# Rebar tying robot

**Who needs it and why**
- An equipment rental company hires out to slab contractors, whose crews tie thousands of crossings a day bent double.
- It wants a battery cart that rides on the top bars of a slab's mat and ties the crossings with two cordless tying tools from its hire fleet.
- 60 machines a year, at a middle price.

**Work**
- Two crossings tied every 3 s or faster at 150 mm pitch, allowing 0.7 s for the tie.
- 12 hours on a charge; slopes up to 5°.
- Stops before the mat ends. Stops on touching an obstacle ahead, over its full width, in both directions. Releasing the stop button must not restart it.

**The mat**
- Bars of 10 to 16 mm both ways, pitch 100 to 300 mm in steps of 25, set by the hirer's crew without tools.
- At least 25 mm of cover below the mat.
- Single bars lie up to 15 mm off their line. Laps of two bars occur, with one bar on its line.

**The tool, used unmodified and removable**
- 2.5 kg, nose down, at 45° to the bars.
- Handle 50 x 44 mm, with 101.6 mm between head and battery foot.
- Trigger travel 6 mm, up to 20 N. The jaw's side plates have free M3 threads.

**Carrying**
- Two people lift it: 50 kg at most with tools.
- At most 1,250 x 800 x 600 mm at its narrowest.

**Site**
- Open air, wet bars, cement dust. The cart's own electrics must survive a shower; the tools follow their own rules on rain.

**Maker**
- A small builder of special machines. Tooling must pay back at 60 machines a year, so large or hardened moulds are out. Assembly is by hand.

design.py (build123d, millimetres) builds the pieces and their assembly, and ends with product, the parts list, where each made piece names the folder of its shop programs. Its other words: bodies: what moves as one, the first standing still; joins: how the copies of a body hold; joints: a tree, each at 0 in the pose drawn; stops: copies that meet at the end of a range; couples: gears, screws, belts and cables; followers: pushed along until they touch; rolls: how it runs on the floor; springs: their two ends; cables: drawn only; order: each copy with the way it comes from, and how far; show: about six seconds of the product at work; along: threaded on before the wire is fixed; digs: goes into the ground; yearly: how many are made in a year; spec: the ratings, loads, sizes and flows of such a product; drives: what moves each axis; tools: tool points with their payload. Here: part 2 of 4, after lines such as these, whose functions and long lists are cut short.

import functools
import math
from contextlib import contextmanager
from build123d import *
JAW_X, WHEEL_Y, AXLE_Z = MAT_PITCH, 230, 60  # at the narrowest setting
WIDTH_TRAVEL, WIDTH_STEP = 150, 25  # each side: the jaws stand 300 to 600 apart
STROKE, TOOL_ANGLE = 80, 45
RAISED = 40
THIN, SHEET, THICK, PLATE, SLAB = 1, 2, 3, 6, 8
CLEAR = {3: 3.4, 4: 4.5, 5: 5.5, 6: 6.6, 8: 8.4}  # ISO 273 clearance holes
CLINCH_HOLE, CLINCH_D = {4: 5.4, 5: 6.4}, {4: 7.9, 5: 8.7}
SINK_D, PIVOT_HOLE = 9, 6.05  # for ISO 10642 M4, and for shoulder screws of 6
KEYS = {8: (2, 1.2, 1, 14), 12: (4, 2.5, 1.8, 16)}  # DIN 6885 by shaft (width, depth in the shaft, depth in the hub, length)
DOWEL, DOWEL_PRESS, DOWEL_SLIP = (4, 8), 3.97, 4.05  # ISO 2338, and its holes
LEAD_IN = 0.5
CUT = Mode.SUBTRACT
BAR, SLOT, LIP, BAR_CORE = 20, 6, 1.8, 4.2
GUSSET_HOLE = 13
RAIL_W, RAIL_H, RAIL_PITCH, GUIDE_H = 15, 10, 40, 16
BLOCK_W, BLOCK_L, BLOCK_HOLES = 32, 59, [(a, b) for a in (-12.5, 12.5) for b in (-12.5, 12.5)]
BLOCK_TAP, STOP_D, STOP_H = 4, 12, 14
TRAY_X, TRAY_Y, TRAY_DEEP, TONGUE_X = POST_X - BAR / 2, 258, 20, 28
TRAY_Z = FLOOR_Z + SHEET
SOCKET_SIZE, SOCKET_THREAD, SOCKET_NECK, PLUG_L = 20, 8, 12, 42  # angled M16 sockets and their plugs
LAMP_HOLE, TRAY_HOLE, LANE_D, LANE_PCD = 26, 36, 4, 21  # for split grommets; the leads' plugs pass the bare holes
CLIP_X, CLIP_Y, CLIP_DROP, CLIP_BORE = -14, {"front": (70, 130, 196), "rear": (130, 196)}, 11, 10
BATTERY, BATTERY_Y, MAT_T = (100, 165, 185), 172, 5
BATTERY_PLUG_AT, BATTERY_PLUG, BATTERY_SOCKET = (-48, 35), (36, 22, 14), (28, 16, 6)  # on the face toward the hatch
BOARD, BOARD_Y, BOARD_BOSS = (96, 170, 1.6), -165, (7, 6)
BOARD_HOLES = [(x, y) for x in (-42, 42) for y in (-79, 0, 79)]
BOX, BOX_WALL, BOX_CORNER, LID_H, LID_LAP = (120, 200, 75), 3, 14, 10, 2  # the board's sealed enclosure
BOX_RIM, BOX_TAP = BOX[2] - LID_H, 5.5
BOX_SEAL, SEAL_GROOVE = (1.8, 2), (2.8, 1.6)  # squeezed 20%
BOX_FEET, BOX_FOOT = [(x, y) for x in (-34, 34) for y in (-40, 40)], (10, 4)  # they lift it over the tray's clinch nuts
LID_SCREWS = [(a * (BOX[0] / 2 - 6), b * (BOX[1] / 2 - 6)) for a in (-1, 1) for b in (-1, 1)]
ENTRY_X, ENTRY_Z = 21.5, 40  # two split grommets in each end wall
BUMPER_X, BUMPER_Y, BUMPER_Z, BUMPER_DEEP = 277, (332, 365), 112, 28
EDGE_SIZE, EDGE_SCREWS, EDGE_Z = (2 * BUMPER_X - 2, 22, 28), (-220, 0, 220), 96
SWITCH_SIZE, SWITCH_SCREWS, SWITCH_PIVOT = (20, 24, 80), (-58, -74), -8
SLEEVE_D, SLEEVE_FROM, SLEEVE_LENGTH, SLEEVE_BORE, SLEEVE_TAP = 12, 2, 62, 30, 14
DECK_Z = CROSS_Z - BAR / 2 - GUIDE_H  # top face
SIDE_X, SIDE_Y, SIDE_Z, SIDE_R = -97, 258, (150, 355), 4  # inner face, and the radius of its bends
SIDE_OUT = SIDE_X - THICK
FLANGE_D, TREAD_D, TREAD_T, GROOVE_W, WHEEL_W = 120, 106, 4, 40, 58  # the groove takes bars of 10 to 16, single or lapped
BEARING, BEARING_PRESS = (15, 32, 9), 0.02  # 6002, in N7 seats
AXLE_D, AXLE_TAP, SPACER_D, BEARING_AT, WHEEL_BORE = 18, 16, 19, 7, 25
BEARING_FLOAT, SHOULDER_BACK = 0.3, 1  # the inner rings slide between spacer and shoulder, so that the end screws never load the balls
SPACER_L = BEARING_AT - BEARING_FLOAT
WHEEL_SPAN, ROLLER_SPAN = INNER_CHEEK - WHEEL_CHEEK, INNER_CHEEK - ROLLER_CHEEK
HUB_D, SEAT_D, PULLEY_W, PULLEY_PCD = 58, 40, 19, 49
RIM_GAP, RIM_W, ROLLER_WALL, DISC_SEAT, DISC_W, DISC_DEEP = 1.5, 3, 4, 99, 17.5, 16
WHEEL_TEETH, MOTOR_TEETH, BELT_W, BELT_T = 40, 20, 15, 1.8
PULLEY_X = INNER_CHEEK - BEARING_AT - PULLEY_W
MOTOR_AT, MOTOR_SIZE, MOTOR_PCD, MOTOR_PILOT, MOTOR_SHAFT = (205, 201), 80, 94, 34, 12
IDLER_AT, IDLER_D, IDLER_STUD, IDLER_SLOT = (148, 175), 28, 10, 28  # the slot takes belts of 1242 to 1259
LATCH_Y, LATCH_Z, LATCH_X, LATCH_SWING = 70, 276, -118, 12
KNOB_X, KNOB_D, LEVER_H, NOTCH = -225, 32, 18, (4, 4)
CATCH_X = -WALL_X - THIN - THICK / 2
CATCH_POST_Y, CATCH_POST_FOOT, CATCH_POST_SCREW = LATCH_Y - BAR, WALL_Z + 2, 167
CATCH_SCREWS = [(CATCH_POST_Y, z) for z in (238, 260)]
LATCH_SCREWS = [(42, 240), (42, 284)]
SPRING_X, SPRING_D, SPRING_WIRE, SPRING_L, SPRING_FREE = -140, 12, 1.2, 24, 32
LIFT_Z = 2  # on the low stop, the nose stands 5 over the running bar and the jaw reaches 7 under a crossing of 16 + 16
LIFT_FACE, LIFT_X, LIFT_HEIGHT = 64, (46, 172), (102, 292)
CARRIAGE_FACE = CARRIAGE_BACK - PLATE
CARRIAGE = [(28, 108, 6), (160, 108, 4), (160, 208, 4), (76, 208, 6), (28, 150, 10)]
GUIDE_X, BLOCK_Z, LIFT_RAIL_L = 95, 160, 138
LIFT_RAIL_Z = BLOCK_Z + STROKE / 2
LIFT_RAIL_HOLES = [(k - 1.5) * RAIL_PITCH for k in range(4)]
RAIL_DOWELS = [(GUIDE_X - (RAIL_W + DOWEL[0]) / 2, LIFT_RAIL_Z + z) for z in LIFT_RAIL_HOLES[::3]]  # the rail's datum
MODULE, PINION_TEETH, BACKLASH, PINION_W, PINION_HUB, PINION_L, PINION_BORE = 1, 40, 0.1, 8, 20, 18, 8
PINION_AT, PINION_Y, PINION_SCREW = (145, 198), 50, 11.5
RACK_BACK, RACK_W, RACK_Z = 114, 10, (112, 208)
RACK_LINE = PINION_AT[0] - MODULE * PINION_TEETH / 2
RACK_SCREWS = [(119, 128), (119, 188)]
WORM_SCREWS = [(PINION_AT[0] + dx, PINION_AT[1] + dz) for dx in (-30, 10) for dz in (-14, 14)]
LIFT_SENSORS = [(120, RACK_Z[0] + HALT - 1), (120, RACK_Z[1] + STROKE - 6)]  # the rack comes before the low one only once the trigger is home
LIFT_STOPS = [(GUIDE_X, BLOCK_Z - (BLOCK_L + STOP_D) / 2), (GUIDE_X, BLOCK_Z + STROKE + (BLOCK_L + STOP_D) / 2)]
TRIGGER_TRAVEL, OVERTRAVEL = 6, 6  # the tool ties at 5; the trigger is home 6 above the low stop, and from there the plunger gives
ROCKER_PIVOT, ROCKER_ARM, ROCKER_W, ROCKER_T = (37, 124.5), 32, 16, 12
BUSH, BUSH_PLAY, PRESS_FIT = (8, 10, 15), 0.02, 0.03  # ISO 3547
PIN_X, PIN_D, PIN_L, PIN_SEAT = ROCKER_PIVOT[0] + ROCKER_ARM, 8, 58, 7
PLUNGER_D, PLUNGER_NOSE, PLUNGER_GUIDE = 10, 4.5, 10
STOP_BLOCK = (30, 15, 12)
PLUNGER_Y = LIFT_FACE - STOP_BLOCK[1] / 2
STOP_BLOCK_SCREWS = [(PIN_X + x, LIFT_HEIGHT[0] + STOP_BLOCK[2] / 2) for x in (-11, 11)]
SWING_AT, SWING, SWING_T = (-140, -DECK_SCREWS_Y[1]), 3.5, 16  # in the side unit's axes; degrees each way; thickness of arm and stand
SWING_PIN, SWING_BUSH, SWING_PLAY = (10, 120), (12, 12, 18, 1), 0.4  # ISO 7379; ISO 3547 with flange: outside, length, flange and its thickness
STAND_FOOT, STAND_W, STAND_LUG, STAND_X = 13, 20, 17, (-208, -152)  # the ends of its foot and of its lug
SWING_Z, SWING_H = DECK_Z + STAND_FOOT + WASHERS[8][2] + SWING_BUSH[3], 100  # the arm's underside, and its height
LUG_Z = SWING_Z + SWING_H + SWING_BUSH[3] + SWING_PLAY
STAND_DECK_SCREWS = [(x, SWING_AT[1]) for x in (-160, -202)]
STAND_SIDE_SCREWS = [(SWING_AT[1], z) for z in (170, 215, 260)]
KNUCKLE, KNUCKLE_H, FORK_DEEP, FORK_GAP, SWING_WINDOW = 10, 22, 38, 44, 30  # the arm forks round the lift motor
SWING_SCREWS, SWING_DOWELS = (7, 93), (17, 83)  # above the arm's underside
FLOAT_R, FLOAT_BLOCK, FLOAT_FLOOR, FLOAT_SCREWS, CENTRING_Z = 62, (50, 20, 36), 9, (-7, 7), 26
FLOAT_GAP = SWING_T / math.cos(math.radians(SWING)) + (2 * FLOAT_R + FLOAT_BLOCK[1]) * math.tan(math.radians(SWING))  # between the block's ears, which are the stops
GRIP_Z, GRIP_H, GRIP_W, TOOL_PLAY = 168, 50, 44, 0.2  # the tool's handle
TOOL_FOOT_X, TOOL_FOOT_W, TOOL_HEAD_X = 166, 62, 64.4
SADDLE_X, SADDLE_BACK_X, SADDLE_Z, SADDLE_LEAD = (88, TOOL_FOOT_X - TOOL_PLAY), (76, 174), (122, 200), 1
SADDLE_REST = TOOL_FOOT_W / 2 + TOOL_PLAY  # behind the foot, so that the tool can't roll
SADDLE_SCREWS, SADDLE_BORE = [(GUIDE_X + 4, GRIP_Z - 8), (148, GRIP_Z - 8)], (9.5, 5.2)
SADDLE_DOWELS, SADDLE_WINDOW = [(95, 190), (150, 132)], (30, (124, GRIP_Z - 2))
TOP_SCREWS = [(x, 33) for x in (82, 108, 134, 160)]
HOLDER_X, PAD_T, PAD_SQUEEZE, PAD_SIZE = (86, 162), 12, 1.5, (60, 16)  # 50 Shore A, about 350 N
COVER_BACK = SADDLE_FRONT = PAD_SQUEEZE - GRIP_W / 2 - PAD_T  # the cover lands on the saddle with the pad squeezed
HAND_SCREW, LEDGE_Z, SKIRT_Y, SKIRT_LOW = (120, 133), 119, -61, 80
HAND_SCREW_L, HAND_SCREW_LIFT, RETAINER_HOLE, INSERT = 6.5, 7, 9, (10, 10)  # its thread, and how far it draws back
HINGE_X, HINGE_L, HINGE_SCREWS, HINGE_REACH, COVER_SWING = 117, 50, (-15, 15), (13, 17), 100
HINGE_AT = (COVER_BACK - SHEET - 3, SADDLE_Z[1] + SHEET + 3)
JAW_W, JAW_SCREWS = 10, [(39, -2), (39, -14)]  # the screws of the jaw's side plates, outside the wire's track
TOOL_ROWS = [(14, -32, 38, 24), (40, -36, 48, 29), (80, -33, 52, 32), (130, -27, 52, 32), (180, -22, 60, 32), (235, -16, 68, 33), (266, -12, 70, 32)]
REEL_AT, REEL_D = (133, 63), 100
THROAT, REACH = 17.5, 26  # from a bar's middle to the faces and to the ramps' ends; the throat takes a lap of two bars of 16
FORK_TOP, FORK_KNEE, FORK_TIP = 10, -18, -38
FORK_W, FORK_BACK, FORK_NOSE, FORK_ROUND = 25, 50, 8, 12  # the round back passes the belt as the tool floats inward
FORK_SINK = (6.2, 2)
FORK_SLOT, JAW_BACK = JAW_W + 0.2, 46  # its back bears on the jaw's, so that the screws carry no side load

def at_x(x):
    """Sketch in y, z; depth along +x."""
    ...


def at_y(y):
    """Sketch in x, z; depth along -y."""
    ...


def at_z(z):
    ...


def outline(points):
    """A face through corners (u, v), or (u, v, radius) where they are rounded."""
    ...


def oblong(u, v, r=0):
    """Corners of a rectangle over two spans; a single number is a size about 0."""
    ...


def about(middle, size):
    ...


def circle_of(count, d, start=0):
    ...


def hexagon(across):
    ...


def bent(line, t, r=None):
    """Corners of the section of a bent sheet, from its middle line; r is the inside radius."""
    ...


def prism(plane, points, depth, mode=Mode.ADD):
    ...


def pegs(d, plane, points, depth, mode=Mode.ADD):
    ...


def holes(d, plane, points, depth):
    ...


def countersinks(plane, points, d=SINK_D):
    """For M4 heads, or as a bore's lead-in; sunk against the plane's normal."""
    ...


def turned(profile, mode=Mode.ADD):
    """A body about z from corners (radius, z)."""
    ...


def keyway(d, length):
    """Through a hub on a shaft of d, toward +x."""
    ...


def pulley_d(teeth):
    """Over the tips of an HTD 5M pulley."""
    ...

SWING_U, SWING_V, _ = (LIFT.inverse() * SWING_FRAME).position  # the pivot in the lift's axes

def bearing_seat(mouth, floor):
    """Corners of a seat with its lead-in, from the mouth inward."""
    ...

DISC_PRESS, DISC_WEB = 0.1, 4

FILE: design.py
DISC_RIM = [(TREAD_D / 2 - 0.5, 0), (TREAD_D / 2, 0.5), (TREAD_D / 2, RIM_W - 0.5), (TREAD_D / 2 - 0.5, RIM_W), ((DISC_SEAT + DISC_PRESS) / 2, RIM_W),
            ((DISC_SEAT + DISC_PRESS) / 2, DISC_W - 1), (DISC_SEAT / 2 - 0.5, DISC_W)]
DISC_DISH = ((BEARING[1] / 2 + 5, DISC_SEAT / 2 - 4), DISC_W - DISC_WEB)
DISC_FLOOR = BEARING_AT + BEARING[2] - RIM_GAP


def make_end_disc():
    """As large as the tube, so that the roller rides over a neighbouring bar; it is shut in between the tube's end and its bearing."""
    with BuildPart() as disc:
        turned(DISC_RIM + [(WHEEL_BORE / 2, DISC_W)] + bearing_seat(0, DISC_FLOOR)[::-1])
        turned(oblong(DISC_DISH[0], (0, DISC_DISH[1])), CUT)
    return disc.part


AXLE_SEAT = BEARING_AT + BEARING[2] + SHOULDER_BACK
AXLE_END = [(BEARING[0] / 2 - 0.5, 0), (BEARING[0] / 2, 0.5), (BEARING[0] / 2, AXLE_SEAT), (AXLE_D / 2, AXLE_SEAT)]


def axle(span):
    with BuildPart() as part:
        turned([(0, 0), *AXLE_END, *[(r, span - z) for r, z in AXLE_END[::-1]], (0, span)])
        holes(6, at_z(0), [(0, 0)], AXLE_TAP)
        holes(6, at_z(span), [(0, 0)], -AXLE_TAP)
    return part.part


def make_wheel_axle():
    return axle(WHEEL_SPAN)


def make_roller_axle():
    return axle(ROLLER_SPAN)


SPACER_BORE = BEARING[0] + 0.2


def make_spacer():
    with BuildPart() as spacer:
        turned(oblong((SPACER_BORE / 2, SPACER_D / 2), (0, SPACER_L)))
    return spacer.part


# ---- Width latch
NOTCHES = [CATCH_X + k * WIDTH_STEP for k in range(WIDTH_TRAVEL // WIDTH_STEP + 1)]
SPRING_TOP = LATCH_Z - LEVER_H / 2
TANG = (6.5, 4)
KNOB_BARBS = [[(x, 5 * hand), (x + 3, 5 * hand), (x + 3, 5.5 * hand)] for x in (-2, 4) for hand in (1, -1)]


def make_latch_lever():
    """About its pivot: pressing the knob down lifts the notches off the catch."""
    h, knob, tail, spring = LEVER_H / 2, KNOB_X - LATCH_X, NOTCHES[-1] + 8 - LATCH_X, SPRING_X - LATCH_X
    with BuildPart() as lever:
        prism(at_z(-THICK / 2), [(knob - 4, -5), (spring - 30, -5), (spring - 10, -h), (tail, -h, 2), (tail, h, 4), (spring - 10, h), (spring - 30, 5), (knob - 4, 5)], THICK)
        prism(at_z(-THICK / 2), oblong(about(spring, TANG[0]), (-h - TANG[1], -h)), THICK)
        for barb in KNOB_BARBS:
            prism(at_z(-THICK / 2), [(knob + x, y) for x, y in barb], THICK)
        holes(PIVOT_HOLE, at_z(-THICK / 2), [(0, 0)], THICK)
        for x in NOTCHES:
            prism(at_z(-THICK / 2), oblong(about(x - LATCH_X, NOTCH[0]), (-h, NOTCH[1] - h)), THICK, CUT)
    return lever.part


LATCH_PIVOT_HOLE = 5.05
EAR_Y = LATCH_Y - THICK / 2 - 0.5  # the face that the lever turns on


def make_latch_bracket():
    base, seat = SIDE_OUT, SPRING_TOP - SPRING_L
    low, high, reach = seat - 14, LATCH_Z + 18, SPRING_X - 9
    with BuildPart() as bracket:
        prism(at_z(low), bent([(base - THICK / 2, LATCH_SCREWS[0][0] - 10), (base - THICK / 2, EAR_Y - THICK / 2), (LATCH_X - 11, EAR_Y - THICK / 2)], THICK), high - low)
        prism(at_y(EAR_Y), oblong((reach, LATCH_X), (low, seat)), THICK)
        prism(at_y(EAR_Y), oblong(about(SPRING_X, TANG[0]), (seat, seat + TANG[1])), THICK)
        holes(LATCH_PIVOT_HOLE, at_y(EAR_Y), [(LATCH_X, LATCH_Z)], THICK)
        holes(CLINCH_HOLE[5], at_x(base), LATCH_SCREWS, -THICK)
    return bracket.part


def make_latch_spring():
    with BuildPart() as spring:
        turned(oblong((SPRING_D / 2 - SPRING_WIRE, SPRING_D / 2), (0, SPRING_L)))
    return spring.part


def make_catch():
    edge, screw = SPRING_TOP + NOTCH[1], CATCH_SCREWS[0][1]
    with BuildPart() as catch:
        prism(at_z(0), oblong((CATCH_POST_Y - BAR / 2, LATCH_Y + 8), (screw - 10, edge), 2), THICK)
        holes(CLEAR[5], at_z(0), CATCH_SCREWS, THICK)
    return catch.part


# ---- Lift: its plates are drawn flat, with the face toward the tool on top
LIFT_TAPS = {3: [(GUIDE_X, LIFT_RAIL_Z + z) for z in LIFT_RAIL_HOLES], 4: LIFT_STOPS}
LIFT_ARM_SCREWS, LIFT_ARM_DOWELS = [[(SWING_U, SWING_Z - LIFT_Z + z) for z in heights] for heights in (SWING_SCREWS, SWING_DOWELS)]
LIFT_OUTLINE = oblong(LIFT_X, LIFT_HEIGHT, 6)


def make_lift_plate():
    with BuildPart() as plate:
        prism(at_z(0), LIFT_OUTLINE, -PLATE)
        for size, places in LIFT_TAPS.items():
            holes(size, at_z(0), places, -PLATE)
        holes(8, at_z(0), LIFT_SENSORS, -PLATE)
        holes(DOWEL_PRESS, at_z(0), RAIL_DOWELS + LIFT_ARM_DOWELS, -PLATE)
        holes(CLEAR[5], at_z(0), LIFT_ARM_SCREWS, -PLATE)
        holes(PINION_HUB + 1, at_z(0), [PINION_AT], -PLATE)
        holes(CLEAR[4], at_z(0), WORM_SCREWS + STOP_BLOCK_SCREWS, -PLATE)
        countersinks(at_z(0), WORM_SCREWS)
    return plate.part


SWING_L, ARM_TAP, SWING_HOLE = SWING_V - LIFT_FACE - PLATE, 14, SWING_PIN[0] + 0.05
MOTOR_GAP = about(LIFT_Z + PINION_AT[1] - SWING_Z, FORK_GAP)
SWING_ARM = [(-SWING_L, 0), (KNUCKLE, 0, 1), (KNUCKLE, KNUCKLE_H, 1), (-STAND_W, KNUCKLE_H, 8), (-STAND_W, SWING_H - KNUCKLE_H, 8), (KNUCKLE, SWING_H - KNUCKLE_H, 1),
             (KNUCKLE, SWING_H, 1), (-SWING_L, SWING_H), (-SWING_L, MOTOR_GAP[1]), (FORK_DEEP - SWING_L, MOTOR_GAP[1], 6.5), (FORK_DEEP - SWING_L, MOTOR_GAP[0], 6.5), (-SWING_L, MOTOR_GAP[0])]
SWING_WINDOW_AT = ((FORK_DEEP - SWING_L - STAND_W) / 2, SWING_H / 2)
SWING_STAND = [(STAND_X[0], DECK_Z), (SIDE_OUT, DECK_Z), (SIDE_OUT, LUG_Z + STAND_LUG), (STAND_X[1], LUG_Z + STAND_LUG, 4), (STAND_X[1], LUG_Z, 1), (SIDE_OUT - STAND_W, LUG_Z, 8),
               (SIDE_OUT - STAND_W, DECK_Z + STAND_FOOT, 8), (STAND_X[0], DECK_Z + STAND_FOOT, 1)]


def make_swing_arm():
    """Carries the lift plate on the pivot. It lies flat, with the pivot along y."""
    with BuildPart() as arm:
        prism(at_z(-SWING_T / 2), SWING_ARM, SWING_T)
        holes(SWING_WINDOW, at_z(-SWING_T / 2), [SWING_WINDOW_AT], SWING_T)
        holes(SWING_BUSH[0], at_y(SWING_H), [(0, 0)], SWING_H)
        for end in (at_y(0), at_y(SWING_H).reverse()):
            countersinks(end, [(0, 0)], SWING_BUSH[0] + 2 * LEAD_IN)
        holes(5, at_x(-SWING_L), [(y, 0) for y in SWING_SCREWS], ARM_TAP)
        holes(DOWEL_SLIP, at_x(-SWING_L), [(y, 0) for y in SWING_DOWELS], DOWEL_DEEP)
    return arm.part


def make_swing_stand():
    """Holds both ends of the pivot, and braces the side plate on the deck. It lies flat, with the pivot along y."""
    top = at_y(LUG_Z + STAND_LUG)
    with BuildPart() as stand:
        prism(at_z(-SWING_T / 2), SWING_STAND, SWING_T)
        holes(SWING_HOLE, top, [(SWING_AT[0], 0)], STAND_LUG)
        countersinks(top.reverse(), [(SWING_AT[0], 0)], SWING_HOLE + 2 * LEAD_IN)
        holes(8, at_y(DECK_Z), [(SWING_AT[0], 0)], -STAND_FOOT)
        holes(CLEAR[5], at_y(DECK_Z), [(x, 0) for x, _ in STAND_DECK_SCREWS], -STAND_FOOT)
        holes(5, at_x(SIDE_OUT), [(z, 0) for _, z in STAND_SIDE_SCREWS], -STAND_W)
    return stand.part


def make_float_block():
    """Its ears carry the centring plungers and stop the swing arm."""
    long, wide, high = FLOAT_BLOCK
    with BuildPart() as block:
        prism(at_z(0), oblong(long, wide), high)
        prism(at_z(FLOAT_FLOOR), oblong(FLOAT_GAP, wide), high, CUT)
        holes(PLUNGER_D, at_x(-long / 2), [(0, CENTRING_Z)], long)
        holes(CLEAR[5], at_z(0), [(x, 0) for x in FLOAT_SCREWS], FLOAT_FLOOR)
    return block.part


def make_stop_block():
    """Carries the firing plunger on the lift plate."""
    (long, deep, high), low = STOP_BLOCK, LIFT_HEIGHT[0]
    with BuildPart() as block:
        prism(at_z(low), oblong(about(PIN_X, long), about(PLUNGER_Y, deep)), high)
        holes(PLUNGER_D, at_z(low), [(PIN_X, PLUNGER_Y)], high)
        holes(4, at_y(LIFT_FACE), STOP_BLOCK_SCREWS, deep)
    return block.part


CARRIAGE_BLOCK_SCREWS = [(GUIDE_X + a, BLOCK_Z + b) for a, b in BLOCK_HOLES]
BLOCK_SCREW_BORE = (6, 3.2)
PIN_SLOT = oblong(about(PIN_X, PIN_D + 3), (ROCKER_PIVOT[1] - PIN_D / 2, ROCKER_PIVOT[1] + PIN_D / 2 + TRIGGER_TRAVEL + 1), 3.5)  # the pin rests on its floor


def make_carriage():
    with BuildPart() as plate:
        prism(at_z(0), CARRIAGE, -PLATE)
        holes(CLEAR[3], at_z(0), CARRIAGE_BLOCK_SCREWS, -PLATE)
        holes(BLOCK_SCREW_BORE[0], at_z(0), CARRIAGE_BLOCK_SCREWS, -BLOCK_SCREW_BORE[1])
        holes(CLEAR[4], at_z(0), RACK_SCREWS, -PLATE)
        countersinks(at_z(0), RACK_SCREWS)
        holes(5, at_z(0), SADDLE_SCREWS, -PLATE)
        holes(6, at_z(0), [ROCKER_PIVOT], -PLATE)
        holes(DOWEL_PRESS, at_z(0), SADDLE_DOWELS, -PLATE)
        prism(at_z(0), PIN_SLOT, -PLATE, CUT)
    return plate.part


def pinion_outline():
    """Involute teeth of 20 degrees, one of them on +x."""
    pitch = MODULE * PINION_TEETH / 2
    base, root, tip = pitch * math.cos(math.radians(20)), pitch - 1.25 * MODULE, pitch + MODULE
    involute = lambda r: math.tan(a := math.acos(min(base / r, 1))) - a
    half = lambda r: (math.pi * MODULE - 2 * BACKLASH) / 4 / pitch + involute(pitch) - involute(r)
    polar = lambda r, a: Vector(r * math.cos(a), r * math.sin(a))
    edges, step = [], 2 * math.pi / PINION_TEETH
    for a in (k * step for k in range(PINION_TEETH)):
        edges += [Edge.make_three_point_arc(*[polar(r, a - half(r)) for r in (root, pitch, tip)]),
                  Edge.make_three_point_arc(*[polar(tip, a + k * half(tip)) for k in (-1, 0, 1)]),
                  Edge.make_three_point_arc(*[polar(r, a + half(r)) for r in (tip, pitch, root)]),
                  Edge.make_line(polar(root, a + half(root)), polar(root, a + step - half(root)))]
    return Face(Wire(edges))


def make_pinion():
    with BuildPart() as pinion:
        extrude(pinion_outline(), PINION_W, dir=(0, 0, 1))
        pegs(PINION_HUB, at_z(0), [(0, 0)], PINION_L)
        holes(PINION_BORE, at_z(0), [(0, 0)], PINION_L)
        countersinks(at_z(PINION_L), [(0, 0)], PINION_BORE + 2 * LEAD_IN)
        keyway(PINION_BORE, PINION_L)
        holes(4, at_x(0), [(0, PINION_SCREW)], PINION_HUB)
    return pinion.part


RACK_GAP = PINION_AT[1] - RAISED  # a gap faces the pinion
RACK_GAPS = [z for k in range(-40, 40) if RACK_Z[0] + MODULE < (z := RACK_GAP + k * math.pi * MODULE) < RACK_Z[1] - MODULE]


def make_rack():
    step, slope = math.pi * MODULE, math.tan(math.radians(20))
    tip, root = RACK_LINE + MODULE, RACK_LINE - 1.25 * MODULE
    half = lambda x: step / 4 + (x - RACK_LINE) * slope
    with BuildPart() as rack:
        prism(at_z(0), oblong((RACK_BACK, tip), RACK_Z), -RACK_W)
        extrude([outline([(tip, z - half(tip)), (tip, z + half(tip)), (root, z + half(root)), (root, z - half(root))]) for z in RACK_GAPS], RACK_W, dir=(0, 0, -1), mode=CUT)
        holes(4, at_z(0), RACK_SCREWS, -RACK_W)
    return rack.part


SADDLE_SEAT = about(GRIP_Z, GRIP_H + 0.4)
INSERT_TAP, TOP_SCREW_TAP, DOWEL_DEEP = 13, 10, 6
TOP_HINGE_SCREWS = [(HINGE_X + x, HINGE_AT[0] + HINGE_REACH[0]) for x in HINGE_SCREWS]
COVER_HINGE_SCREWS = [(HINGE_X + x, HINGE_AT[1] - HINGE_REACH[1]) for x in HINGE_SCREWS]


def make_saddle():
    (left, right), floor, wide = SADDLE_X, GRIP_W / 2, (0, 2 * SADDLE_Z[1])
    with BuildPart() as saddle:
        prism(at_y(CARRIAGE_FACE), oblong(SADDLE_BACK_X, SADDLE_Z, 2), CARRIAGE_FACE - SADDLE_FRONT)
        prism(at_y(floor), oblong(wide, SADDLE_SEAT), floor - SADDLE_FRONT, CUT)
        prism(at_y(floor), oblong((0, left), wide), floor - SADDLE_FRONT, CUT)
        prism(at_y(SADDLE_REST), oblong((right, wide[1]), wide), SADDLE_REST - SADDLE_FRONT, CUT)
        mouth = saddle.edges().group_by(Axis.Y)[0]
        chamfer(mouth.filter_by(Axis.X).sort_by(Axis.Z)[1:3] + mouth.group_by(Axis.X)[-1], SADDLE_LEAD)
        holes(CLEAR[5], at_y(CARRIAGE_FACE), SADDLE_SCREWS, CARRIAGE_FACE)
        holes(SADDLE_WINDOW[0], at_y(CARRIAGE_FACE), SADDLE_WINDOW[1:], CARRIAGE_FACE)
        holes(SADDLE_BORE[0], at_y(floor), SADDLE_SCREWS, -SADDLE_BORE[1])
        holes(DOWEL_SLIP, at_y(CARRIAGE_FACE), SADDLE_DOWELS, DOWEL_DEEP)
        holes(INSERT[0], at_y(SADDLE_FRONT), [HAND_SCREW], -INSERT_TAP)
        holes(4, at_z(SADDLE_Z[1]), TOP_SCREWS + TOP_HINGE_SCREWS, -TOP_SCREW_TAP)
    return saddle.part


def make_holder_top():
    (left, right), horn, front, back = (HOLDER_X[0], SADDLE_X[1] - 0.8), TOOL_HEAD_X + TOOL_PLAY, COVER_BACK + 1, CARRIAGE_FACE - 1
    with BuildPart() as top:
        prism(at_z(0), [(left, front, 3), (right, front, 3), (right, back, 3), (horn + 8, back, 5), (horn, 20, 10), (horn, 4, 4), (left, -8, 8)], SHEET)
        holes(CLEAR[4], at_z(0), TOP_SCREWS + TOP_HINGE_SCREWS, SHEET)
    return top.part


def make_holder_cover():
    """Presses the tool's handle into the saddle, and guards the magazine's lid."""
    (left, right), y, top, low = HOLDER_X, COVER_BACK - SHEET / 2, SADDLE_Z[1] - 1, SKIRT_LOW
    wing, wing_z, wing_end = right + 1.5 * SHEET, (low + 6, LEDGE_Z - 6), COVER_BACK - 6
    with BuildPart() as cover:
        prism(at_x(left), bent([(y, top), (y, LEDGE_Z), (SKIRT_Y, LEDGE_Z), (SKIRT_Y, low)], SHEET), right - left)
        prism(at_y(0), [(left, top, 3), (left, 104, 10), (left + 16, low + 4, 20), (right, low, 5), (right, top, 3)], 80, Mode.INTERSECT)
        prism(at_z(wing_z[0]), bent([(right - 1, SKIRT_Y), (wing, SKIRT_Y), (wing, wing_end)], SHEET), wing_z[1] - wing_z[0])
        prism(at_x(right), [(SKIRT_Y + 8, wing_z[0]), (wing_end, wing_z[0]), (wing_end, wing_z[1] - 6)], 2 * SHEET, CUT)
        holes(RETAINER_HOLE, at_y(COVER_BACK), [HAND_SCREW], SHEET)
        holes(CLINCH_HOLE[4], at_y(COVER_BACK), COVER_HINGE_SCREWS, SHEET)
    return cover.part


def make_holder_pad():
    with BuildPart() as pad:
        prism(at_z(0), oblong(*PAD_SIZE, 4), PAD_T)
    return pad.part


ROCKER = oblong((-ROCKER_W / 2, ROCKER_ARM + ROCKER_W / 2), ROCKER_W, ROCKER_W / 2)


def make_rocker():
    with BuildPart() as rocker:
        prism(at_z(0), ROCKER, -ROCKER_T)
        for d, x in ((BUSH[1], 0), (PIN_SEAT, ROCKER_ARM)):
            holes(d, at_z(0), [(x, 0)], -ROCKER_T)
            countersinks(at_z(0), [(x, 0)], d + LEAD_IN)
    return rocker.part


PIN_SPIGOT = (PIN_SEAT + PRESS_FIT) / 2
PIN_PROFILE = [(PIN_D / 2 - 1, PIN_L), (PIN_D / 2, PIN_L - 1), (PIN_D / 2, 0), (PIN_SPIGOT, 0), (PIN_SPIGOT, LEAD_IN - ROCKER_T), (PIN_SPIGOT - LEAD_IN, -ROCKER_T)]


def make_trigger_pin():
    """Pressed into the rocker up to its shoulder; its nose lies under the trigger."""
    with BuildPart() as pin:
        turned([(0, PIN_L), *PIN_PROFILE, (0, -ROCKER_T)])
    return pin.part

def make_jaw_guide():
    """Straddles the tool's arm or curl guide, and leads the crossing in past it."""
    corner = lambda off, z: at_z(z) * Rot(0, 0, -TOOL_ANGLE) * outline(oblong((off, 2 * FORK_BACK), (off, 2 * FORK_BACK)))
    with BuildPart() as guide:
        prism(at_y(FORK_W / 2), [(0, FORK_TOP), (0, FORK_TIP), (FORK_BACK, FORK_TIP, FORK_NOSE), (FORK_BACK, FORK_TOP)], FORK_W)
        prism(at_z(FORK_TIP), oblong((0, FORK_BACK), FORK_W, FORK_ROUND), FORK_TOP - FORK_TIP, Mode.INTERSECT)
        loft([corner(REACH, FORK_TIP), corner(THROAT, FORK_KNEE), corner(THROAT, FORK_TOP)], ruled=True, mode=Mode.INTERSECT)
        prism(at_z(FORK_TIP), oblong((0, JAW_BACK), FORK_SLOT), FORK_TOP - FORK_TIP, CUT)
        holes(CLEAR[3], at_y(FORK_W / 2), JAW_SCREWS, FORK_W)
        for side in (1, -1):
            holes(FORK_SINK[0], at_y(side * FORK_W / 2), JAW_SCREWS, side * FORK_SINK[1])
    return guide.part


# ---- Bought parts
SCREWS = {"Cap": ("ISO4762", {3: (5.5, 3, 2.5), 4: (7, 4, 3), 5: (8.5, 5, 4)}),
          "Button": ("ISO7380", {3: (5.7, 1.65, 2), 4: (7.6, 2.2, 2.5), 5: (9.5, 2.75, 3), 6: (10.5, 3.3, 4)}),
          "Countersunk": ("ISO10642", {4: (8.96, 2.48, 2.5)}), "Set": ("ISO4026", {4: (4, 0, 2)})}  # head, its height, key
SHOULDER_SCREWS = {"Pivot screw": (6, 4, 5, 9.5), "Rocker screw": (8, 16, 6, 11), "Arm screw": (8, 12, 6, 11), "Roller screw": (10, 50, 8, 13),
                   "Swing screw": (*SWING_PIN, 8, 13)}  # shoulder, thread


def make_screw(kind, d, length):
    head, high, key = SCREWS[kind][1][d]
    r, top = head / 2, high if kind in ("Cap", "Button") else 0
    crown = {"Cap": [(d / 2, 0), (r, 0), (r, high)], "Button": [(d / 2, 0), (r, 0), (r, 0.2 * high), (0.8 * r, 0.65 * high), (0.48 * r, high)],
             "Countersunk": [(d / 2, -high), (r, 0)], "Set": [(r, 0)]}[kind]
    with BuildPart() as screw:
        turned([(0, -length), (d / 2, -length), *crown, (0, top)])
        prism(at_z(top), hexagon(key), -0.45 * key, CUT)
    return screw.part


def make_shoulder_screw(d, shoulder, thread, length):
    r, lead = (d - 0.03) / 2, 0.15 * (d - thread)
    with BuildPart() as screw:
        turned([(0, -length), (thread / 2 - LEAD_IN, -length), (thread / 2, LEAD_IN - length), (thread / 2, 0), (r - lead, 0), (r, lead), (r, shoulder), (0, shoulder)])
        pegs(1.6 * d, at_z(shoulder), [(0, 0)], 0.7 * d)
        prism(at_z(shoulder + 0.7 * d), hexagon(d / 2), -0.4 * d, CUT)
    return screw.part


def make_round(*profile):
    with BuildPart() as part:
        turned(list(profile))
    return part.part


def make_ring(bore, outside, high):
    return make_round(*oblong((bore / 2, outside / 2), (0, high)))


def make_dowel(d, length):
    r, lead = d / 2, d / 10
    return make_round((0, 0), (r - lead, 0), (r, lead), (r, length - lead), (r - lead, length), (0, length))


def make_bush(d, outside, length):
    bore, r = (d + BUSH_PLAY) / 2, (outside + PRESS_FIT) / 2
    return make_round((bore, 0), (r - 0.3, 0), (r, 0.6), (r, length), (bore + 0.3, length), (bore, length - 0.3))


def make_swing_bush():
    """z = 0 is the back of its flange."""
    (outside, length, flange, thick), bore = SWING_BUSH, (SWING_PIN[0] + BUSH_PLAY) / 2
    r, end = (outside + PRESS_FIT) / 2, thick - length
    return make_round((bore, end), (r - 0.3, end), (r, end + 0.6), (r, 0), (flange / 2, 0), (flange / 2, thick), (bore + 0.5, thick), (bore, thick - 0.5))


def make_plunger(length, stroke):
    """z = 0 is the tip of its pin; a key sets it from behind."""
    top, floor, r = -stroke, -2 * stroke - PLUNGER_GUIDE, PLUNGER_NOSE / 2 + 0.03
    with BuildPart() as plunger:
        turned([(0, floor), (r, floor), (r, top), (PLUNGER_D / 2 - 1, top), (PLUNGER_D / 2, top - 1), (PLUNGER_D / 2, top - length), (0, top - length)])
        prism(at_z(top - length), hexagon(5), 4, CUT)
    return plunger.part


def make_plunger_pin(stroke):
    end = -stroke - PLUNGER_GUIDE
    return make_round((0, end), (PLUNGER_NOSE / 2, end), (PLUNGER_NOSE / 2, 0, 2), (0, 0))


def make_nut(d, across, high):
    with BuildPart() as nut:
        prism(at_z(0), hexagon(across), high)
        holes(d, at_z(0), [(0, 0)], high)
    return nut.part


def make_lock_nut(d, across, body, high):
    with BuildPart() as nut:
        prism(at_z(0), hexagon(across), body)
        pegs(0.94 * across, at_z(0), [(0, 0)], high)
        holes(d, at_z(0), [(0, 0)], high)
    return nut.part


def make_clinch_nut(d):
    return make_round((d / 2, -0.9), (CLINCH_HOLE[d] / 2, -0.9), (CLINCH_HOLE[d] / 2, 0), (CLINCH_D[d] / 2, 0), (CLINCH_D[d] / 2, 2), (d / 2, 2))


def make_slot_nut(d):
    """z = 0 is the face of the section; x runs along the slot. Its sprung ball bears on the slot's floor and keeps it where it is set."""
    half = [(2.9, -0.8), (2.9, -LIP), (5.2, -LIP), (5.2, -3.3), (2.9, -5.6)]
    with BuildPart() as nut:
        prism(at_x(-5), half + [(-y, z) for y, z in half[::-1]], 10)
        holes(d, at_z(0), [(0, 0)], -6)
        with Locations((3.8, 0, -5)):
            Sphere(1)
    return nut.part


def make_corner_bracket():
    with BuildPart() as bracket:
        prism(at_y(8.5), [(0, 0), (BAR, 0), (BAR, THICK), (THICK, BAR), (0, BAR)], 17)
        prism(at_y(6), oblong((THICK, BAR), (THICK, BAR)), 12, CUT)
        holes(CLEAR[5], at_z(0), [(GUSSET_HOLE, 0)], THICK)
        holes(CLEAR[5], at_x(0), [(0, GUSSET_HOLE)], THICK)
    return bracket.part


def rail_section(play=0):
    half = [(RAIL_W / 2 + play, 0), (RAIL_W / 2 + play, 6 + play), (RAIL_W / 2 - 1.2 + play, 7.2), (RAIL_W / 2 + play, 8.4 - play), (RAIL_W / 2 + play, RAIL_H + play)]
    return half + [(-y, z) for y, z in half[::-1]]


def make_rail(length, screws):
    with BuildPart() as rail:
        prism(at_x(-length / 2), rail_section(), length)
        holes(3.5, at_z(0), [(x, 0) for x in screws], RAIL_H)
        holes(6, at_z(RAIL_H), [(x, 0) for x in screws], -4.5)
    return rail.part


def make_block():
    with BuildPart() as block:
        prism(at_x(-BLOCK_L / 2), oblong(BLOCK_W, (4, GUIDE_H)), BLOCK_L)
        prism(at_x(-BLOCK_L / 2), rail_section(0.05), BLOCK_L, CUT)
        holes(3, at_z(GUIDE_H), BLOCK_HOLES, -BLOCK_TAP)
    return block.part


def make_stop():
    return make_round((0, -5), (2, -5), (2, 0), (STOP_D / 2, 0), (STOP_D / 2, STOP_H, 1), (2, STOP_H), (2, STOP_H - 3), (0, STOP_H - 3))


def make_grommet(hole, wall, lanes=()):
    """Its membrane grips each cable, which is laid in through a slit with its plug on."""
    r = hole / 2 + 0.2  # tight in its hole
    with BuildPart() as grommet:
        turned([(0, 0), (r - 2.5, 0), (r - 2.5, -2), (r + 2, -2), (r + 2, 0), (r, 0), (r, wall), (r + 2, wall), (r + 2, wall + 2), (r - 2.5, wall + 2), (r - 2.5, wall), (0, wall)])
        for x, y, d in lanes:
            holes(d, at_z(0), [(x, y)], wall)
            prism(Plane((x, y, -2), (x or 1, y, 0), (0, 0, 1)), oblong((0, hole), 0.3), wall + 4, CUT)
    return grommet.part


def box_room(grow=0):
    """The plan of the enclosure's inside, which leaves the lid's screws out."""
    (x, y), (a, b) = [[size / 2 - inset + grow for size in BOX[:2]] for inset in (BOX_WALL, BOX_CORNER)]
    corner = [(x, b, 3 + grow), (a, b, 6 - grow), (a, y, 3 + grow)]
    half = corner + [(-u, v, r) for u, v, r in corner[::-1]]
    return half + [(-u, -v, r) for u, v, r in half]


def seal_track(plane, wide, depth, mode=Mode.ADD):
    outer, inner = [outline(box_room((BOX_WALL + side * wide) / 2)).outer_wire() for side in (1, -1)]
    extrude(plane * Face(outer, [inner]), depth, dir=plane.z_dir, mode=mode)


def make_control_box():
    """Its threads are blind brass inserts, so that no screw opens the sealed room."""
    with BuildPart() as box:
        prism(at_z(0), oblong(*BOX[:2], 5), BOX_RIM)
        prism(at_z(BOX_WALL), box_room(), BOX_RIM, CUT)
        pegs(BOARD_BOSS[0], at_z(BOX_WALL), BOARD_HOLES, BOARD_BOSS[1])
        holes(3, at_z(BOX_WALL), BOARD_HOLES, BOARD_BOSS[1])
        pegs(BOX_FOOT[0], at_z(-BOX_FOOT[1]), BOX_FEET, BOX_FOOT[1] + 2 * BOX_WALL)
        holes(4, at_z(-BOX_FOOT[1]), BOX_FEET, BOX_TAP)
        holes(4, at_z(BOX_RIM), LID_SCREWS, -10)
        holes(TRAY_HOLE, at_y(BOX[1] / 2), [(x, ENTRY_Z) for x in (-ENTRY_X, ENTRY_X)], BOX[1])
    return box.part


def make_box_lid():
    with BuildPart() as lid:
        prism(at_z(0), oblong(*[size + 2 * LID_LAP for size in BOX[:2]], 5 + LID_LAP), LID_H)
        fillet(lid.faces().sort_by(Axis.Z)[-1].edges(), 2)
        prism(at_z(0), box_room(-LID_LAP), LID_H - BOX_WALL, CUT)
        seal_track(at_z(0), *SEAL_GROOVE, CUT)
        holes(CLEAR[4], at_z(0), LID_SCREWS, LID_H)
    return lid.part


def make_box_seal():
    with BuildPart() as seal:
        seal_track(at_z(0), *BOX_SEAL)
    return seal.part


def make_clip():
    """Hangs from z = 0, with its tie round the y axis."""
    with BuildPart() as clip:
        prism(at_z(0), oblong(16, 16, 2), -3)
        prism(at_z(0), oblong(8, 8), CLIP_BORE / 2 - CLIP_DROP)
        pegs(CLIP_BORE + 2.4, at_y(1.8), [(0, -CLIP_DROP)], 3.6)
        holes(CLIP_BORE, at_y(8), [(0, -CLIP_DROP)], 16)
    return clip.part


SOCKET_MOUTH = (0, -SOCKET_SIZE / 2 - SOCKET_THREAD, SOCKET_SIZE / 2)


def make_socket():
    """z = 0 is the panel's face; its keyed mouth looks along -y."""
    with BuildPart() as socket:
        prism(at_x(-SOCKET_SIZE / 2), [(-SOCKET_SIZE / 2, 0), (SOCKET_SIZE / 2, 0), (SOCKET_SIZE / 2, SOCKET_SIZE, 8), (-SOCKET_SIZE / 2, SOCKET_SIZE)], SOCKET_SIZE)
        pegs(16, at_z(0), [(0, 0)], -SOCKET_NECK)
        pegs(16, at_y(-SOCKET_SIZE / 2), [(0, SOCKET_SIZE / 2)], SOCKET_THREAD)
    return socket.part


def make_plug():
    """z = 0 is the socket's mouth; the cable leaves along +z."""
    nut = 1 - SOCKET_THREAD
    return make_round((0, 0), (8, 0), (8, nut), (9.5, nut), (9.5, 8), (8.5, 9), (8.5, PLUG_L - 14), (5.5, PLUG_L - 10), (5, PLUG_L), (0, PLUG_L))


def pulley_teeth(teeth):
    """Between two flanges, as wide as the belt and its play."""
    d, flange = pulley_d(teeth), (PULLEY_W - BELT_W - 1) / 2
    pegs(d, at_z(0), [(0, 0)], PULLEY_W)
    holes(3.1, at_z(flange), circle_of(teeth, d - 1.2), BELT_W + 1)
    for z in (0, PULLEY_W - flange):
        pegs(d + 5, at_z(z), [(0, 0)], flange)


def make_wheel_pulley():
    with BuildPart() as pulley:
        pulley_teeth(WHEEL_TEETH)
        holes(SEAT_D + 0.05, at_z(0), [(0, 0)], PULLEY_W)
        holes(CLEAR[4], at_z(0), circle_of(3, PULLEY_PCD), PULLEY_W)
    return pulley.part


def make_motor_pulley():
    with BuildPart() as pulley:
        pulley_teeth(MOTOR_TEETH)
        holes(MOTOR_SHAFT, at_z(0), [(0, 0)], PULLEY_W)
        keyway(MOTOR_SHAFT, PULLEY_W)
        holes(4, at_x(0), [(0, PULLEY_W / 2)], 20)
    return pulley.part


def belt_line(offset):
    """The belt's run in y, z, at this distance from its toothed face: round both wheels and the motor, and under the idler."""
    wheel, motor = pulley_d(WHEEL_TEETH) / 2 + offset, pulley_d(MOTOR_TEETH) / 2 + offset
    stations = [((-WHEEL_Y, AXLE_Z), wheel), ((WHEEL_Y, AXLE_Z), wheel), (MOTOR_AT, motor), (IDLER_AT, offset - BELT_T - IDLER_D / 2)]
    spans = []
    for (a, ra), (b, rb) in zip(stations, stations[1:] + stations[:1]):
        run = Vector(*b) - Vector(*a)
        out = run.normalized().rotate(Axis.Z, -math.degrees(math.acos((ra - rb) / run.length)))
        spans.append((Vector(*a) + out * ra, Vector(*b) + out * rb))
    edges = []
    for (a, b), (c, _) in zip(spans, spans[1:] + spans[:1]):
        edges += [Edge.make_line(a, b), Edge.make_tangent_arc(b, b - a, c)]
    return Wire(edges)


def make_belt():
    with BuildPart() as belt:
        extrude(Face(belt_line(BELT_T), [belt_line(0)]), BELT_W, dir=(0, 0, 1))
    return belt.part


MOTOR_LENGTH, MOTOR_REACH = 122, PULLEY_X + PULLEY_W - SIDE_OUT


def make_travel_motor():
    """z = 0 is the gearhead's face; behind it the motor, then brake and driver."""
    with BuildPart() as motor:
        prism(at_z(0), oblong(MOTOR_SIZE, MOTOR_SIZE, 7), -52)
        pegs(MOTOR_SIZE - 2, at_z(-52), [(0, 0)], -40)
        pegs(MOTOR_SIZE - 14, at_z(-92), [(0, 0)], 92 - MOTOR_LENGTH)
        pegs(MOTOR_PILOT, at_z(0), [(0, 0)], SHEET)
        holes(MOTOR_SHAFT + 0.1, at_z(SHEET), [(0, 0)], -32)
        holes(6, at_z(0), circle_of(4, MOTOR_PCD, 45), -14)
    return motor.part


def make_key(d):
    """About the shaft's end, with the shaft along -z."""
    wide, deep, _, length = KEYS[d]
    with BuildPart() as key:
        prism(at_x(d / 2 - deep), oblong(wide, (-1 - length, -1), wide / 2), wide)
    return key.part


def make_shaft(d, inside, reach):
    wide, deep, _, length = KEYS[d]
    with BuildPart() as shaft:
        turned([(0, -inside), (d / 2, -inside), (d / 2, reach - LEAD_IN), (d / 2 - LEAD_IN, reach), (0, reach)])
        prism(at_x(d / 2 - deep), oblong(wide, (reach - 1 - length, reach - 1), wide / 2), wide, CUT)
    return shaft.part


def make_idler_stud():
    top = PULLEY_X + PULLEY_W - SIDE_X
    return make_round((0, -IDLER_STUD), (4, -IDLER_STUD), (4, 0), (8, 0), (8, 2.5), (5, 2.5), (5, top - 1), (8, top - 1), (8, top), (0, top))


def make_idler_roller():
    return make_round(*oblong((5.05, IDLER_D / 2), (2.7, PULLEY_X + PULLEY_W - SIDE_X - 1.2)))


def make_lift_motor():
    """z = 0 is the gearbox's face, with the shaft on the origin and the motor along -x."""
    with BuildPart() as motor:
        prism(at_z(0), oblong((-40, 18), 40, 5), -34)
        pegs(31, at_x(-40), [(0, -17)], -57)
        pegs(27, at_x(-97), [(0, -17)], -10)
        holes(PINION_BORE + 0.1, at_z(0), [(0, 0)], -24)
        holes(4, at_z(0), [(x - PINION_AT[0], z - PINION_AT[1]) for x, z in WORM_SCREWS], -9)
    return motor.part


def make_barrel(d, length):
    """A sensor: it looks along +z from the origin."""
    return make_round((0, 0), (d / 2, 0), (d / 2, -length), (d / 2 - 1.5, -length), (d / 2 - 1.5, -length - 4), (0, -length - 4))


BATTERY_FACE = at_x(BATTERY[0] / 2).shift_origin((BATTERY[0] / 2, *BATTERY_PLUG_AT))


def plug_nose(plane, mode):
    """The keyed nose of the battery's plug, with its latch's barb."""
    long, wide, deep = BATTERY_SOCKET
    prism(plane, [(-long / 2, -wide / 2, 1), (long / 2, -wide / 2, 1), (long / 2, wide / 2, 5), (-long / 2, wide / 2, 1)], -deep, mode)
    prism(Plane(plane.location * at_x(-4).location), [(wide / 2, 1 - deep), (wide / 2 + 0.5, 4 - deep), (wide / 2, 4 - deep)], 8, mode)


def make_battery():
    x = BATTERY[0] / 2
    with BuildPart() as battery:
        prism(at_z(0), oblong(*BATTERY[:2], 6), BATTERY[2])
        chamfer(battery.faces().sort_by(Axis.Z)[-1].edges(), 2)
        plug_nose(BATTERY_FACE, CUT)
        for y in (-18, 74):  # a grip on either side of the strap
            prism(at_y(y), [(x, 100), (x - 22, 100, 4), (x - 22, 140, 4), (x - 5, 140, 2), (x - 5, 126), (x, 126)], 56, CUT)
    return battery.part


def make_battery_plug():
    with BuildPart() as plug:
        prism(at_z(0), oblong(*BATTERY_PLUG[:2], 3), BATTERY_PLUG[2])
        plug_nose(at_z(0), Mode.ADD)
    return plug.part


def make_strap():
    x, low, top = BATTERY[0] / 2, TRAY_Z - TRAY_DEEP, TRAY_Z + MAT_T + BATTERY[2]
    run = lambda t: oblong(2 * (x + t), (low - t, top + t))
    with BuildPart() as strap:
        prism(at_y(12.5), run(1.2), 25)
        prism(at_y(12.5), run(0), 25, CUT)
        prism(at_x(x + 1.2), oblong(30, about(low + 100, 36), 3), 7)  # the buckle, behind the hatch
    return strap.part


def make_control(d, head, deep=30, grip=None):
    """A panel part with a threaded neck; z = 0 is the panel's face."""
    with BuildPart() as control:
        turned([(0, -deep), (d / 2 - 1, -deep), (d / 2 - 1, -14), (d / 2, -14), (d / 2, 0), *head])
        if grip:
            prism(at_z(3), oblong(grip[0], 7, 3), grip[1])
    return control.part


BUTTON_HEAD = [(10, 0), (10, 3, 1), (7.5, 3), (7.5, 5, 1), (0, 5)]
GAUGE_HEAD = [(13, 0), (13, 4, 1.5), (10, 4), (10, 3), (0, 3)]
SELECTOR_HEAD = [(11, 0), (11, 4, 1), (9, 4), (9, 8, 1), (0, 8)]
DIAL_HEAD = [(11, 0), (11, 8), (15, 8), (15, 20, 3), (0, 20)]
MUSHROOM_HEAD = [(14, 0), (14, 7), (10, 7), (10, 11), (16, 11), (16, 23, 5), (0, 24)]
SWITCH_HEAD = [(16, 0), (16, 5, 1), (13, 5), (13, 12, 2), (0, 12)]
SOCKET_HEAD = [(14, 0), (14, 4, 1), (11, 4), (11, 9), (8, 9), (8, -2), (0, -2)]
SOCKET_CAP = [(0, 9), (11, 9), (11, 4.5), (13, 4.5), (13, 12, 1.5), (5, 12), (4, 13), (0, 13)]
LAMP_BASE, LAMP_LENS = (54, 16), (52, 50)


def make_lamp_base():
    r, high, stem = LAMP_BASE[0] / 2, LAMP_BASE[1], 14
    return make_round((0, -stem), (7, -stem), (8, 1 - stem), (8, 0), (r, 0), (r, high), (r - 4, high), (r - 4, high - 4), (r - 3.5, high - 4), (r - 4, high - 6), (0, high - 6))


def make_lamp_lens():
    r, high = LAMP_LENS[0] / 2, LAMP_LENS[1]
    return make_round((0, high - 2), (r - 5, high - 2, 5), (r - 4.5, -6), (r - 3, -6), (r - 2.5, -4), (r - 3, -4), (r - 3, 0), (r, 0), (r - 3, high, 7), (0, high))


def make_safety_edge():
    length, deep, high = EDGE_SIZE
    with BuildPart() as edge:
        prism(at_x(-length / 2), [(0, -high / 2), (deep - 2, -high / 2, 9), (deep - 2, high / 2, 9), (0, high / 2)], length)
        for x in (-length / 2, length / 2 - 30):
            prism(at_x(x), [(0, -high / 2 - 1), (deep, -high / 2 - 1, 7), (deep, high / 2 + 1, 7), (0, high / 2 + 1)], 30)  # end caps
        holes(4, at_y(0), [(x, EDGE_Z - (BUMPER_Z - high / 2)) for x in EDGE_SCREWS], -8)
    return edge.part


def make_feeler_switch():
    with BuildPart() as switch:
        prism(at_z(-2), oblong(*SWITCH_SIZE[:2], 2), -SWITCH_SIZE[2])
        with Locations((0, 0, SWITCH_PIVOT)):
            Sphere(5.05, mode=CUT)
        prism(at_z(SWITCH_PIVOT), oblong(6.2, 8.4), -SWITCH_PIVOT, CUT)
        holes(CLEAR[4], at_x(-SWITCH_SIZE[0] / 2), [(0, s) for s in SWITCH_SCREWS], SWITCH_SIZE[0])
    return switch.part


def make_feeler_stem():
    with BuildPart() as stem:
        with Locations((0, 0, SWITCH_PIVOT)):
            Sphere(5)
        pegs(6, at_z(SWITCH_PIVOT), [(0, 0)], SLEEVE_FROM + 10 - SWITCH_PIVOT)
    return stem.part


def make_ball_knob():
    with BuildPart() as knob:
        Sphere(KNOB_D / 2)
        prism(at_z(-THICK / 2), oblong((-4, KNOB_D), 10), THICK, CUT)
        for barb in KNOB_BARBS:
            prism(at_z(-THICK / 2), barb, THICK, CUT)
    return knob.part


def make_hand_screw():
    """z = 0 is the cover's outer face; its thin shank slides in the retainer."""
    tip, seat = -SHEET - HAND_SCREW_L, HAND_SCREW_LIFT
    with BuildPart() as knob:
        turned([(0, tip), (3 - LEAD_IN, tip), (3, tip + LEAD_IN), (3, -SHEET), (2.3, -SHEET), (2.3, seat), (5, seat), (5, seat + 1), (11, seat + 2), (11, seat + 12, 1.5), (0, seat + 12)])
        holes(7, at_z(seat + 2), circle_of(6, 26), 10)
    return knob.part


def make_retainer():
    r, top = RETAINER_HOLE / 2, HAND_SCREW_LIFT
    return make_round((3.2, -SHEET), (r, -SHEET), (r, 0), (10.5, 0), (10.5, 4, 1.5), (6, top), (2.4, top), (2.4, top - 1.5), (3.2, top - 1.5))


OUTER_KNUCKLES, MIDDLE_KNUCKLE = [(-HINGE_L / 2, 14), (HINGE_L / 2 - 14, 14)], [(14 - HINGE_L / 2, HINGE_L - 28)]


def hinge_leaf(section, knuckles, gaps, seat, screws):
    """About the pin, which runs along x; the screws' heads are sunk to the plane seat."""
    with BuildPart() as leaf:
        prism(at_x(-HINGE_L / 2), section, HINGE_L)
        for x, length in gaps:
            holes(9, at_x(x), [(0, 0)], length)
        for x, length in knuckles:
            pegs(9, at_x(x), [(0, 0)], length)
        holes(CLEAR[4], seat, screws, -3)
        holes(8.2, seat, screws, 5)
    return leaf.part


def make_top_leaf():
    end = HINGE_REACH[0] + 8
    return hinge_leaf([(0, -3), (end, -3), (end, 5, 3.5), (5, 5, 3.5), (5, 0), (0, 0)], OUTER_KNUCKLES, MIDDLE_KNUCKLE, at_z(0), [(x, HINGE_REACH[0]) for x in HINGE_SCREWS])


def make_cover_leaf():
    end = -HINGE_REACH[1] - 7
    return hinge_leaf([(3, -3.2), (3, end), (-5, end, 3.5), (-5, -7, 3.5), (0, -7), (0, -3.2)], MIDDLE_KNUCKLE, OUTER_KNUCKLES, at_y(0), [(x, -HINGE_REACH[1]) for x in HINGE_SCREWS])


# The tying tool, nose down, in the lift's axes
TRIGGER = ((58, 80), ROCKER_PIVOT[1] + PIN_D / 2, 18)
FOOT_FACE, FEEDER_FACE, DIAL_X, RELEASE_BUTTONS = 182, -36, 18, [(52, 48), (52, 68)]
BUTTON_FACE = FEEDER_FACE + 2
BATTERY_RAIL = [(FOOT_FACE, -14), (FOOT_FACE + 4, -14), (FOOT_FACE + 4, -20), (FOOT_FACE + 8, -20), (FOOT_FACE + 8, 20), (FOOT_FACE + 4, 20), (FOOT_FACE + 4, 14), (FOOT_FACE, 14)]
BATTERY_CATCH = [(FOOT_FACE + 8, 116), (FOOT_FACE + 8.5, 116), (FOOT_FACE + 8, 120)]
LATCH_PIVOT, LATCH_SEAT, LATCH_T = (REEL_AT[0] + 54, REEL_AT[1] - 4), -38, 10
SEAM = 0.8  # width and depth of the case's joints


def make_tool_body():
    (x, z), top = REEL_AT, TOOL_ROWS[-1]
    rows, inner = [[at_z(h) * outline(oblong((a + s, b - s), 2 * (half - s), 18 - s)) for h, a, b, half in TOOL_ROWS] for s in (0, SEAM)]
    with BuildPart() as tool:
        loft(rows)
        prism(at_y(SEAM / 2), oblong(2 * FOOT_FACE, (TOOL_ROWS[1][0], top[0])), SEAM, CUT)  # the joint of the case's halves
        prism(at_z(top[0]), oblong(2 * FOOT_FACE, 2 * FOOT_FACE), -SEAM, CUT)  # and of its rear cap
        loft(inner)
        loft([rows[-1], at_z(top[0] + 16) * outline(oblong((top[1] + 9, top[2] - 7), 2 * top[3] - 14, 14))])  # rear cap
        prism(at_y(26), [(24, 16, 6), (84, 16, 8), (96, 60, 8), (84, 100, 10), (24, 112, 6)], 62)  # wire feeder
        prism(at_y(22), [(70, 16), (x, z - REEL_D / 2 + 1), (x, z), (70, 90)], 50)
        pegs(REEL_D, at_y(28), [REEL_AT], 66)  # magazine
        loft([at_y(-38) * Pos(x, z) * Face(Wire.make_circle(REEL_D / 2 - 3)), at_y(-48) * Pos(x, z) * Face(Wire.make_circle(REEL_D / 2 - 16))])
        prism(at_x(40), oblong(GRIP_W, about(GRIP_Z, GRIP_H), 17), FOOT_FACE - 45)  # handle
        prism(at_x(TOOL_FOOT_X), oblong(TOOL_FOOT_W, (84, 204), 12), FOOT_FACE - TOOL_FOOT_X)  # battery foot
        prism(at_y(13), [(-14, 200), (-23, 208, 6), (-19, 280, 12), (-2, 288, 4), (0, 278)], 26)  # ridge along the back
        prism(at_z(TRIGGER[1]), oblong((TRIGGER[0][0] - 0.2, TRIGGER[0][1] + 0.2), TRIGGER[2] + 0.4), 30, CUT)
        prism(at_z(112), BATTERY_RAIL, 84)
        prism(at_y(10), BATTERY_CATCH, 20)
        prism(at_y(FEEDER_FACE), oblong(about(RELEASE_BUTTONS[0][0], 20), (38, 78), 8), FEEDER_FACE - BUTTON_FACE, CUT)
        holes(8, at_y(BUTTON_FACE), RELEASE_BUTTONS, -10)
        extrude(at_y(-28) * Pos(x, z) * Face(Wire.make_circle(REEL_D / 2), [Wire.make_circle(REEL_D / 2 - 1.5)]), 1.2, mode=CUT)  # the lid's seam
        pegs(20, at_y(-8), [LATCH_PIVOT], -8 - LATCH_SEAT)
        holes(6, at_y(LATCH_SEAT), [LATCH_PIVOT], -12)
        for low in (44, 57, 70):  # knuckles of the lid's hinge
            pegs(8, at_z(low), [(x - REEL_D / 2, FEEDER_FACE)], 12)
        prism(at_y(-48), [(x + 26, z - 30, 4), (x + 44, z - 24), (x + 48, z + 16), (x + 28, z + 18, 6)], -7, CUT)  # the lid's finger notch
        prism(at_z(top[0] + 16), oblong((38, 58), 28, 5), -5, CUT)  # well of the main switch and its lamp
        prism(at_z(top[0] + 11), oblong((43, 53), (-10, 2), 2), 3)
        pegs(5, at_z(top[0] + 11), [(48, 8)], 2)
        prism(at_y(-20), oblong((-18, 16), (15, 29), 2), 8.5)  # plate on the nose, with its two screws
        pegs(5.5, at_y(-28.5), [(-10, 22), (8, 22)], 1.5)
        holes(8, at_z(top[0] + 16), [(DIAL_X, 0)], -10)
        prism(at_z(TOOL_ROWS[0][0]), oblong(40, 20), 20, CUT)
        for side in (1, -1):
            prism(at_y(side * 40), [(-8, 150, 4), (26, 140, 4), (50, 248, 4), (2, 252, 4)], side * 9, CUT)  # sunk side panels
            prism(at_y(side * 40), oblong((-4, 18), (72, 114), 2), side * 9, CUT)  # fields for the name plates
            holes(7, at_y(side * 40), [(-12, 52), (2, 128), (44, 128)], side * 13)  # the case's screws
    return tool.part


def make_tool_jaw():
    with BuildPart() as jaw:
        prism(at_z(TOOL_ROWS[0][0]), oblong((-46, 46), 34, 5), -4)
        prism(at_z(TOOL_ROWS[0][0]), oblong(40, 20), 20)
        prism(at_y(JAW_W / 2), [(-JAW_BACK, 10), (-JAW_BACK, -22, 20), (-39, -37, 3), (-35, -32, 6), (-29.5, -22, 2), (-34, -12, 10), (-30, 10)], JAW_W)  # arm; the mouth takes two bars of 22
        prism(at_y(JAW_W / 2), [(30, 10), (31, -24, 3), (JAW_BACK, -22, 4), (JAW_BACK, 10)], JAW_W)  # curl guide
        holes(3, at_y(JAW_W / 2), [(side * x, z) for side in (1, -1) for x, z in JAW_SCREWS], JAW_W)
    return jaw.part


def make_tool_trigger():
    with BuildPart() as trigger:
        prism(at_z(TRIGGER[1]), oblong(TRIGGER[0], TRIGGER[2], 2), 30 - TRIGGER_TRAVEL)
    return trigger.part


def make_tool_battery():
    with BuildPart() as battery:
        prism(at_x(FOOT_FACE), oblong(74, (108, 210), 12), 72)
        chamfer(battery.faces().sort_by(Axis.X)[-1].edges(), 5)
        for side in (1, -1):
            prism(at_y(side * 37), oblong((FOOT_FACE + 6, FOOT_FACE + 34), (160, 194), 6), side * 2, CUT)  # release keys
            prism(at_y(side * 37), oblong((FOOT_FACE + 9, FOOT_FACE + 12), (122, 152), 1), side * 1.5, CUT)
            prism(at_y(side * 37), oblong((FOOT_FACE + 38, FOOT_FACE + 64), (122, 196), 8), side * 0.8, CUT)  # side panels
            for x in range(FOOT_FACE + 42, FOOT_FACE + 62, 5):
                prism(at_y(side * 37), oblong((x, x + 2.5), (126, 146), 1), side * 2, CUT)  # grip ribs
        prism(at_x(FOOT_FACE + 72), oblong(54, (122, 196), 3), -0.8, CUT)  # end panel
        prism(at_z(108), BATTERY_RAIL, 88, CUT)
        prism(at_y(10), BATTERY_CATCH, 20, CUT)
        for x in (FOOT_FACE + 14, FOOT_FACE + 34, FOOT_FACE + 54):
            prism(at_z(210), oblong(about(x, 5), 46, 2), -1.5, CUT)
    return battery.part
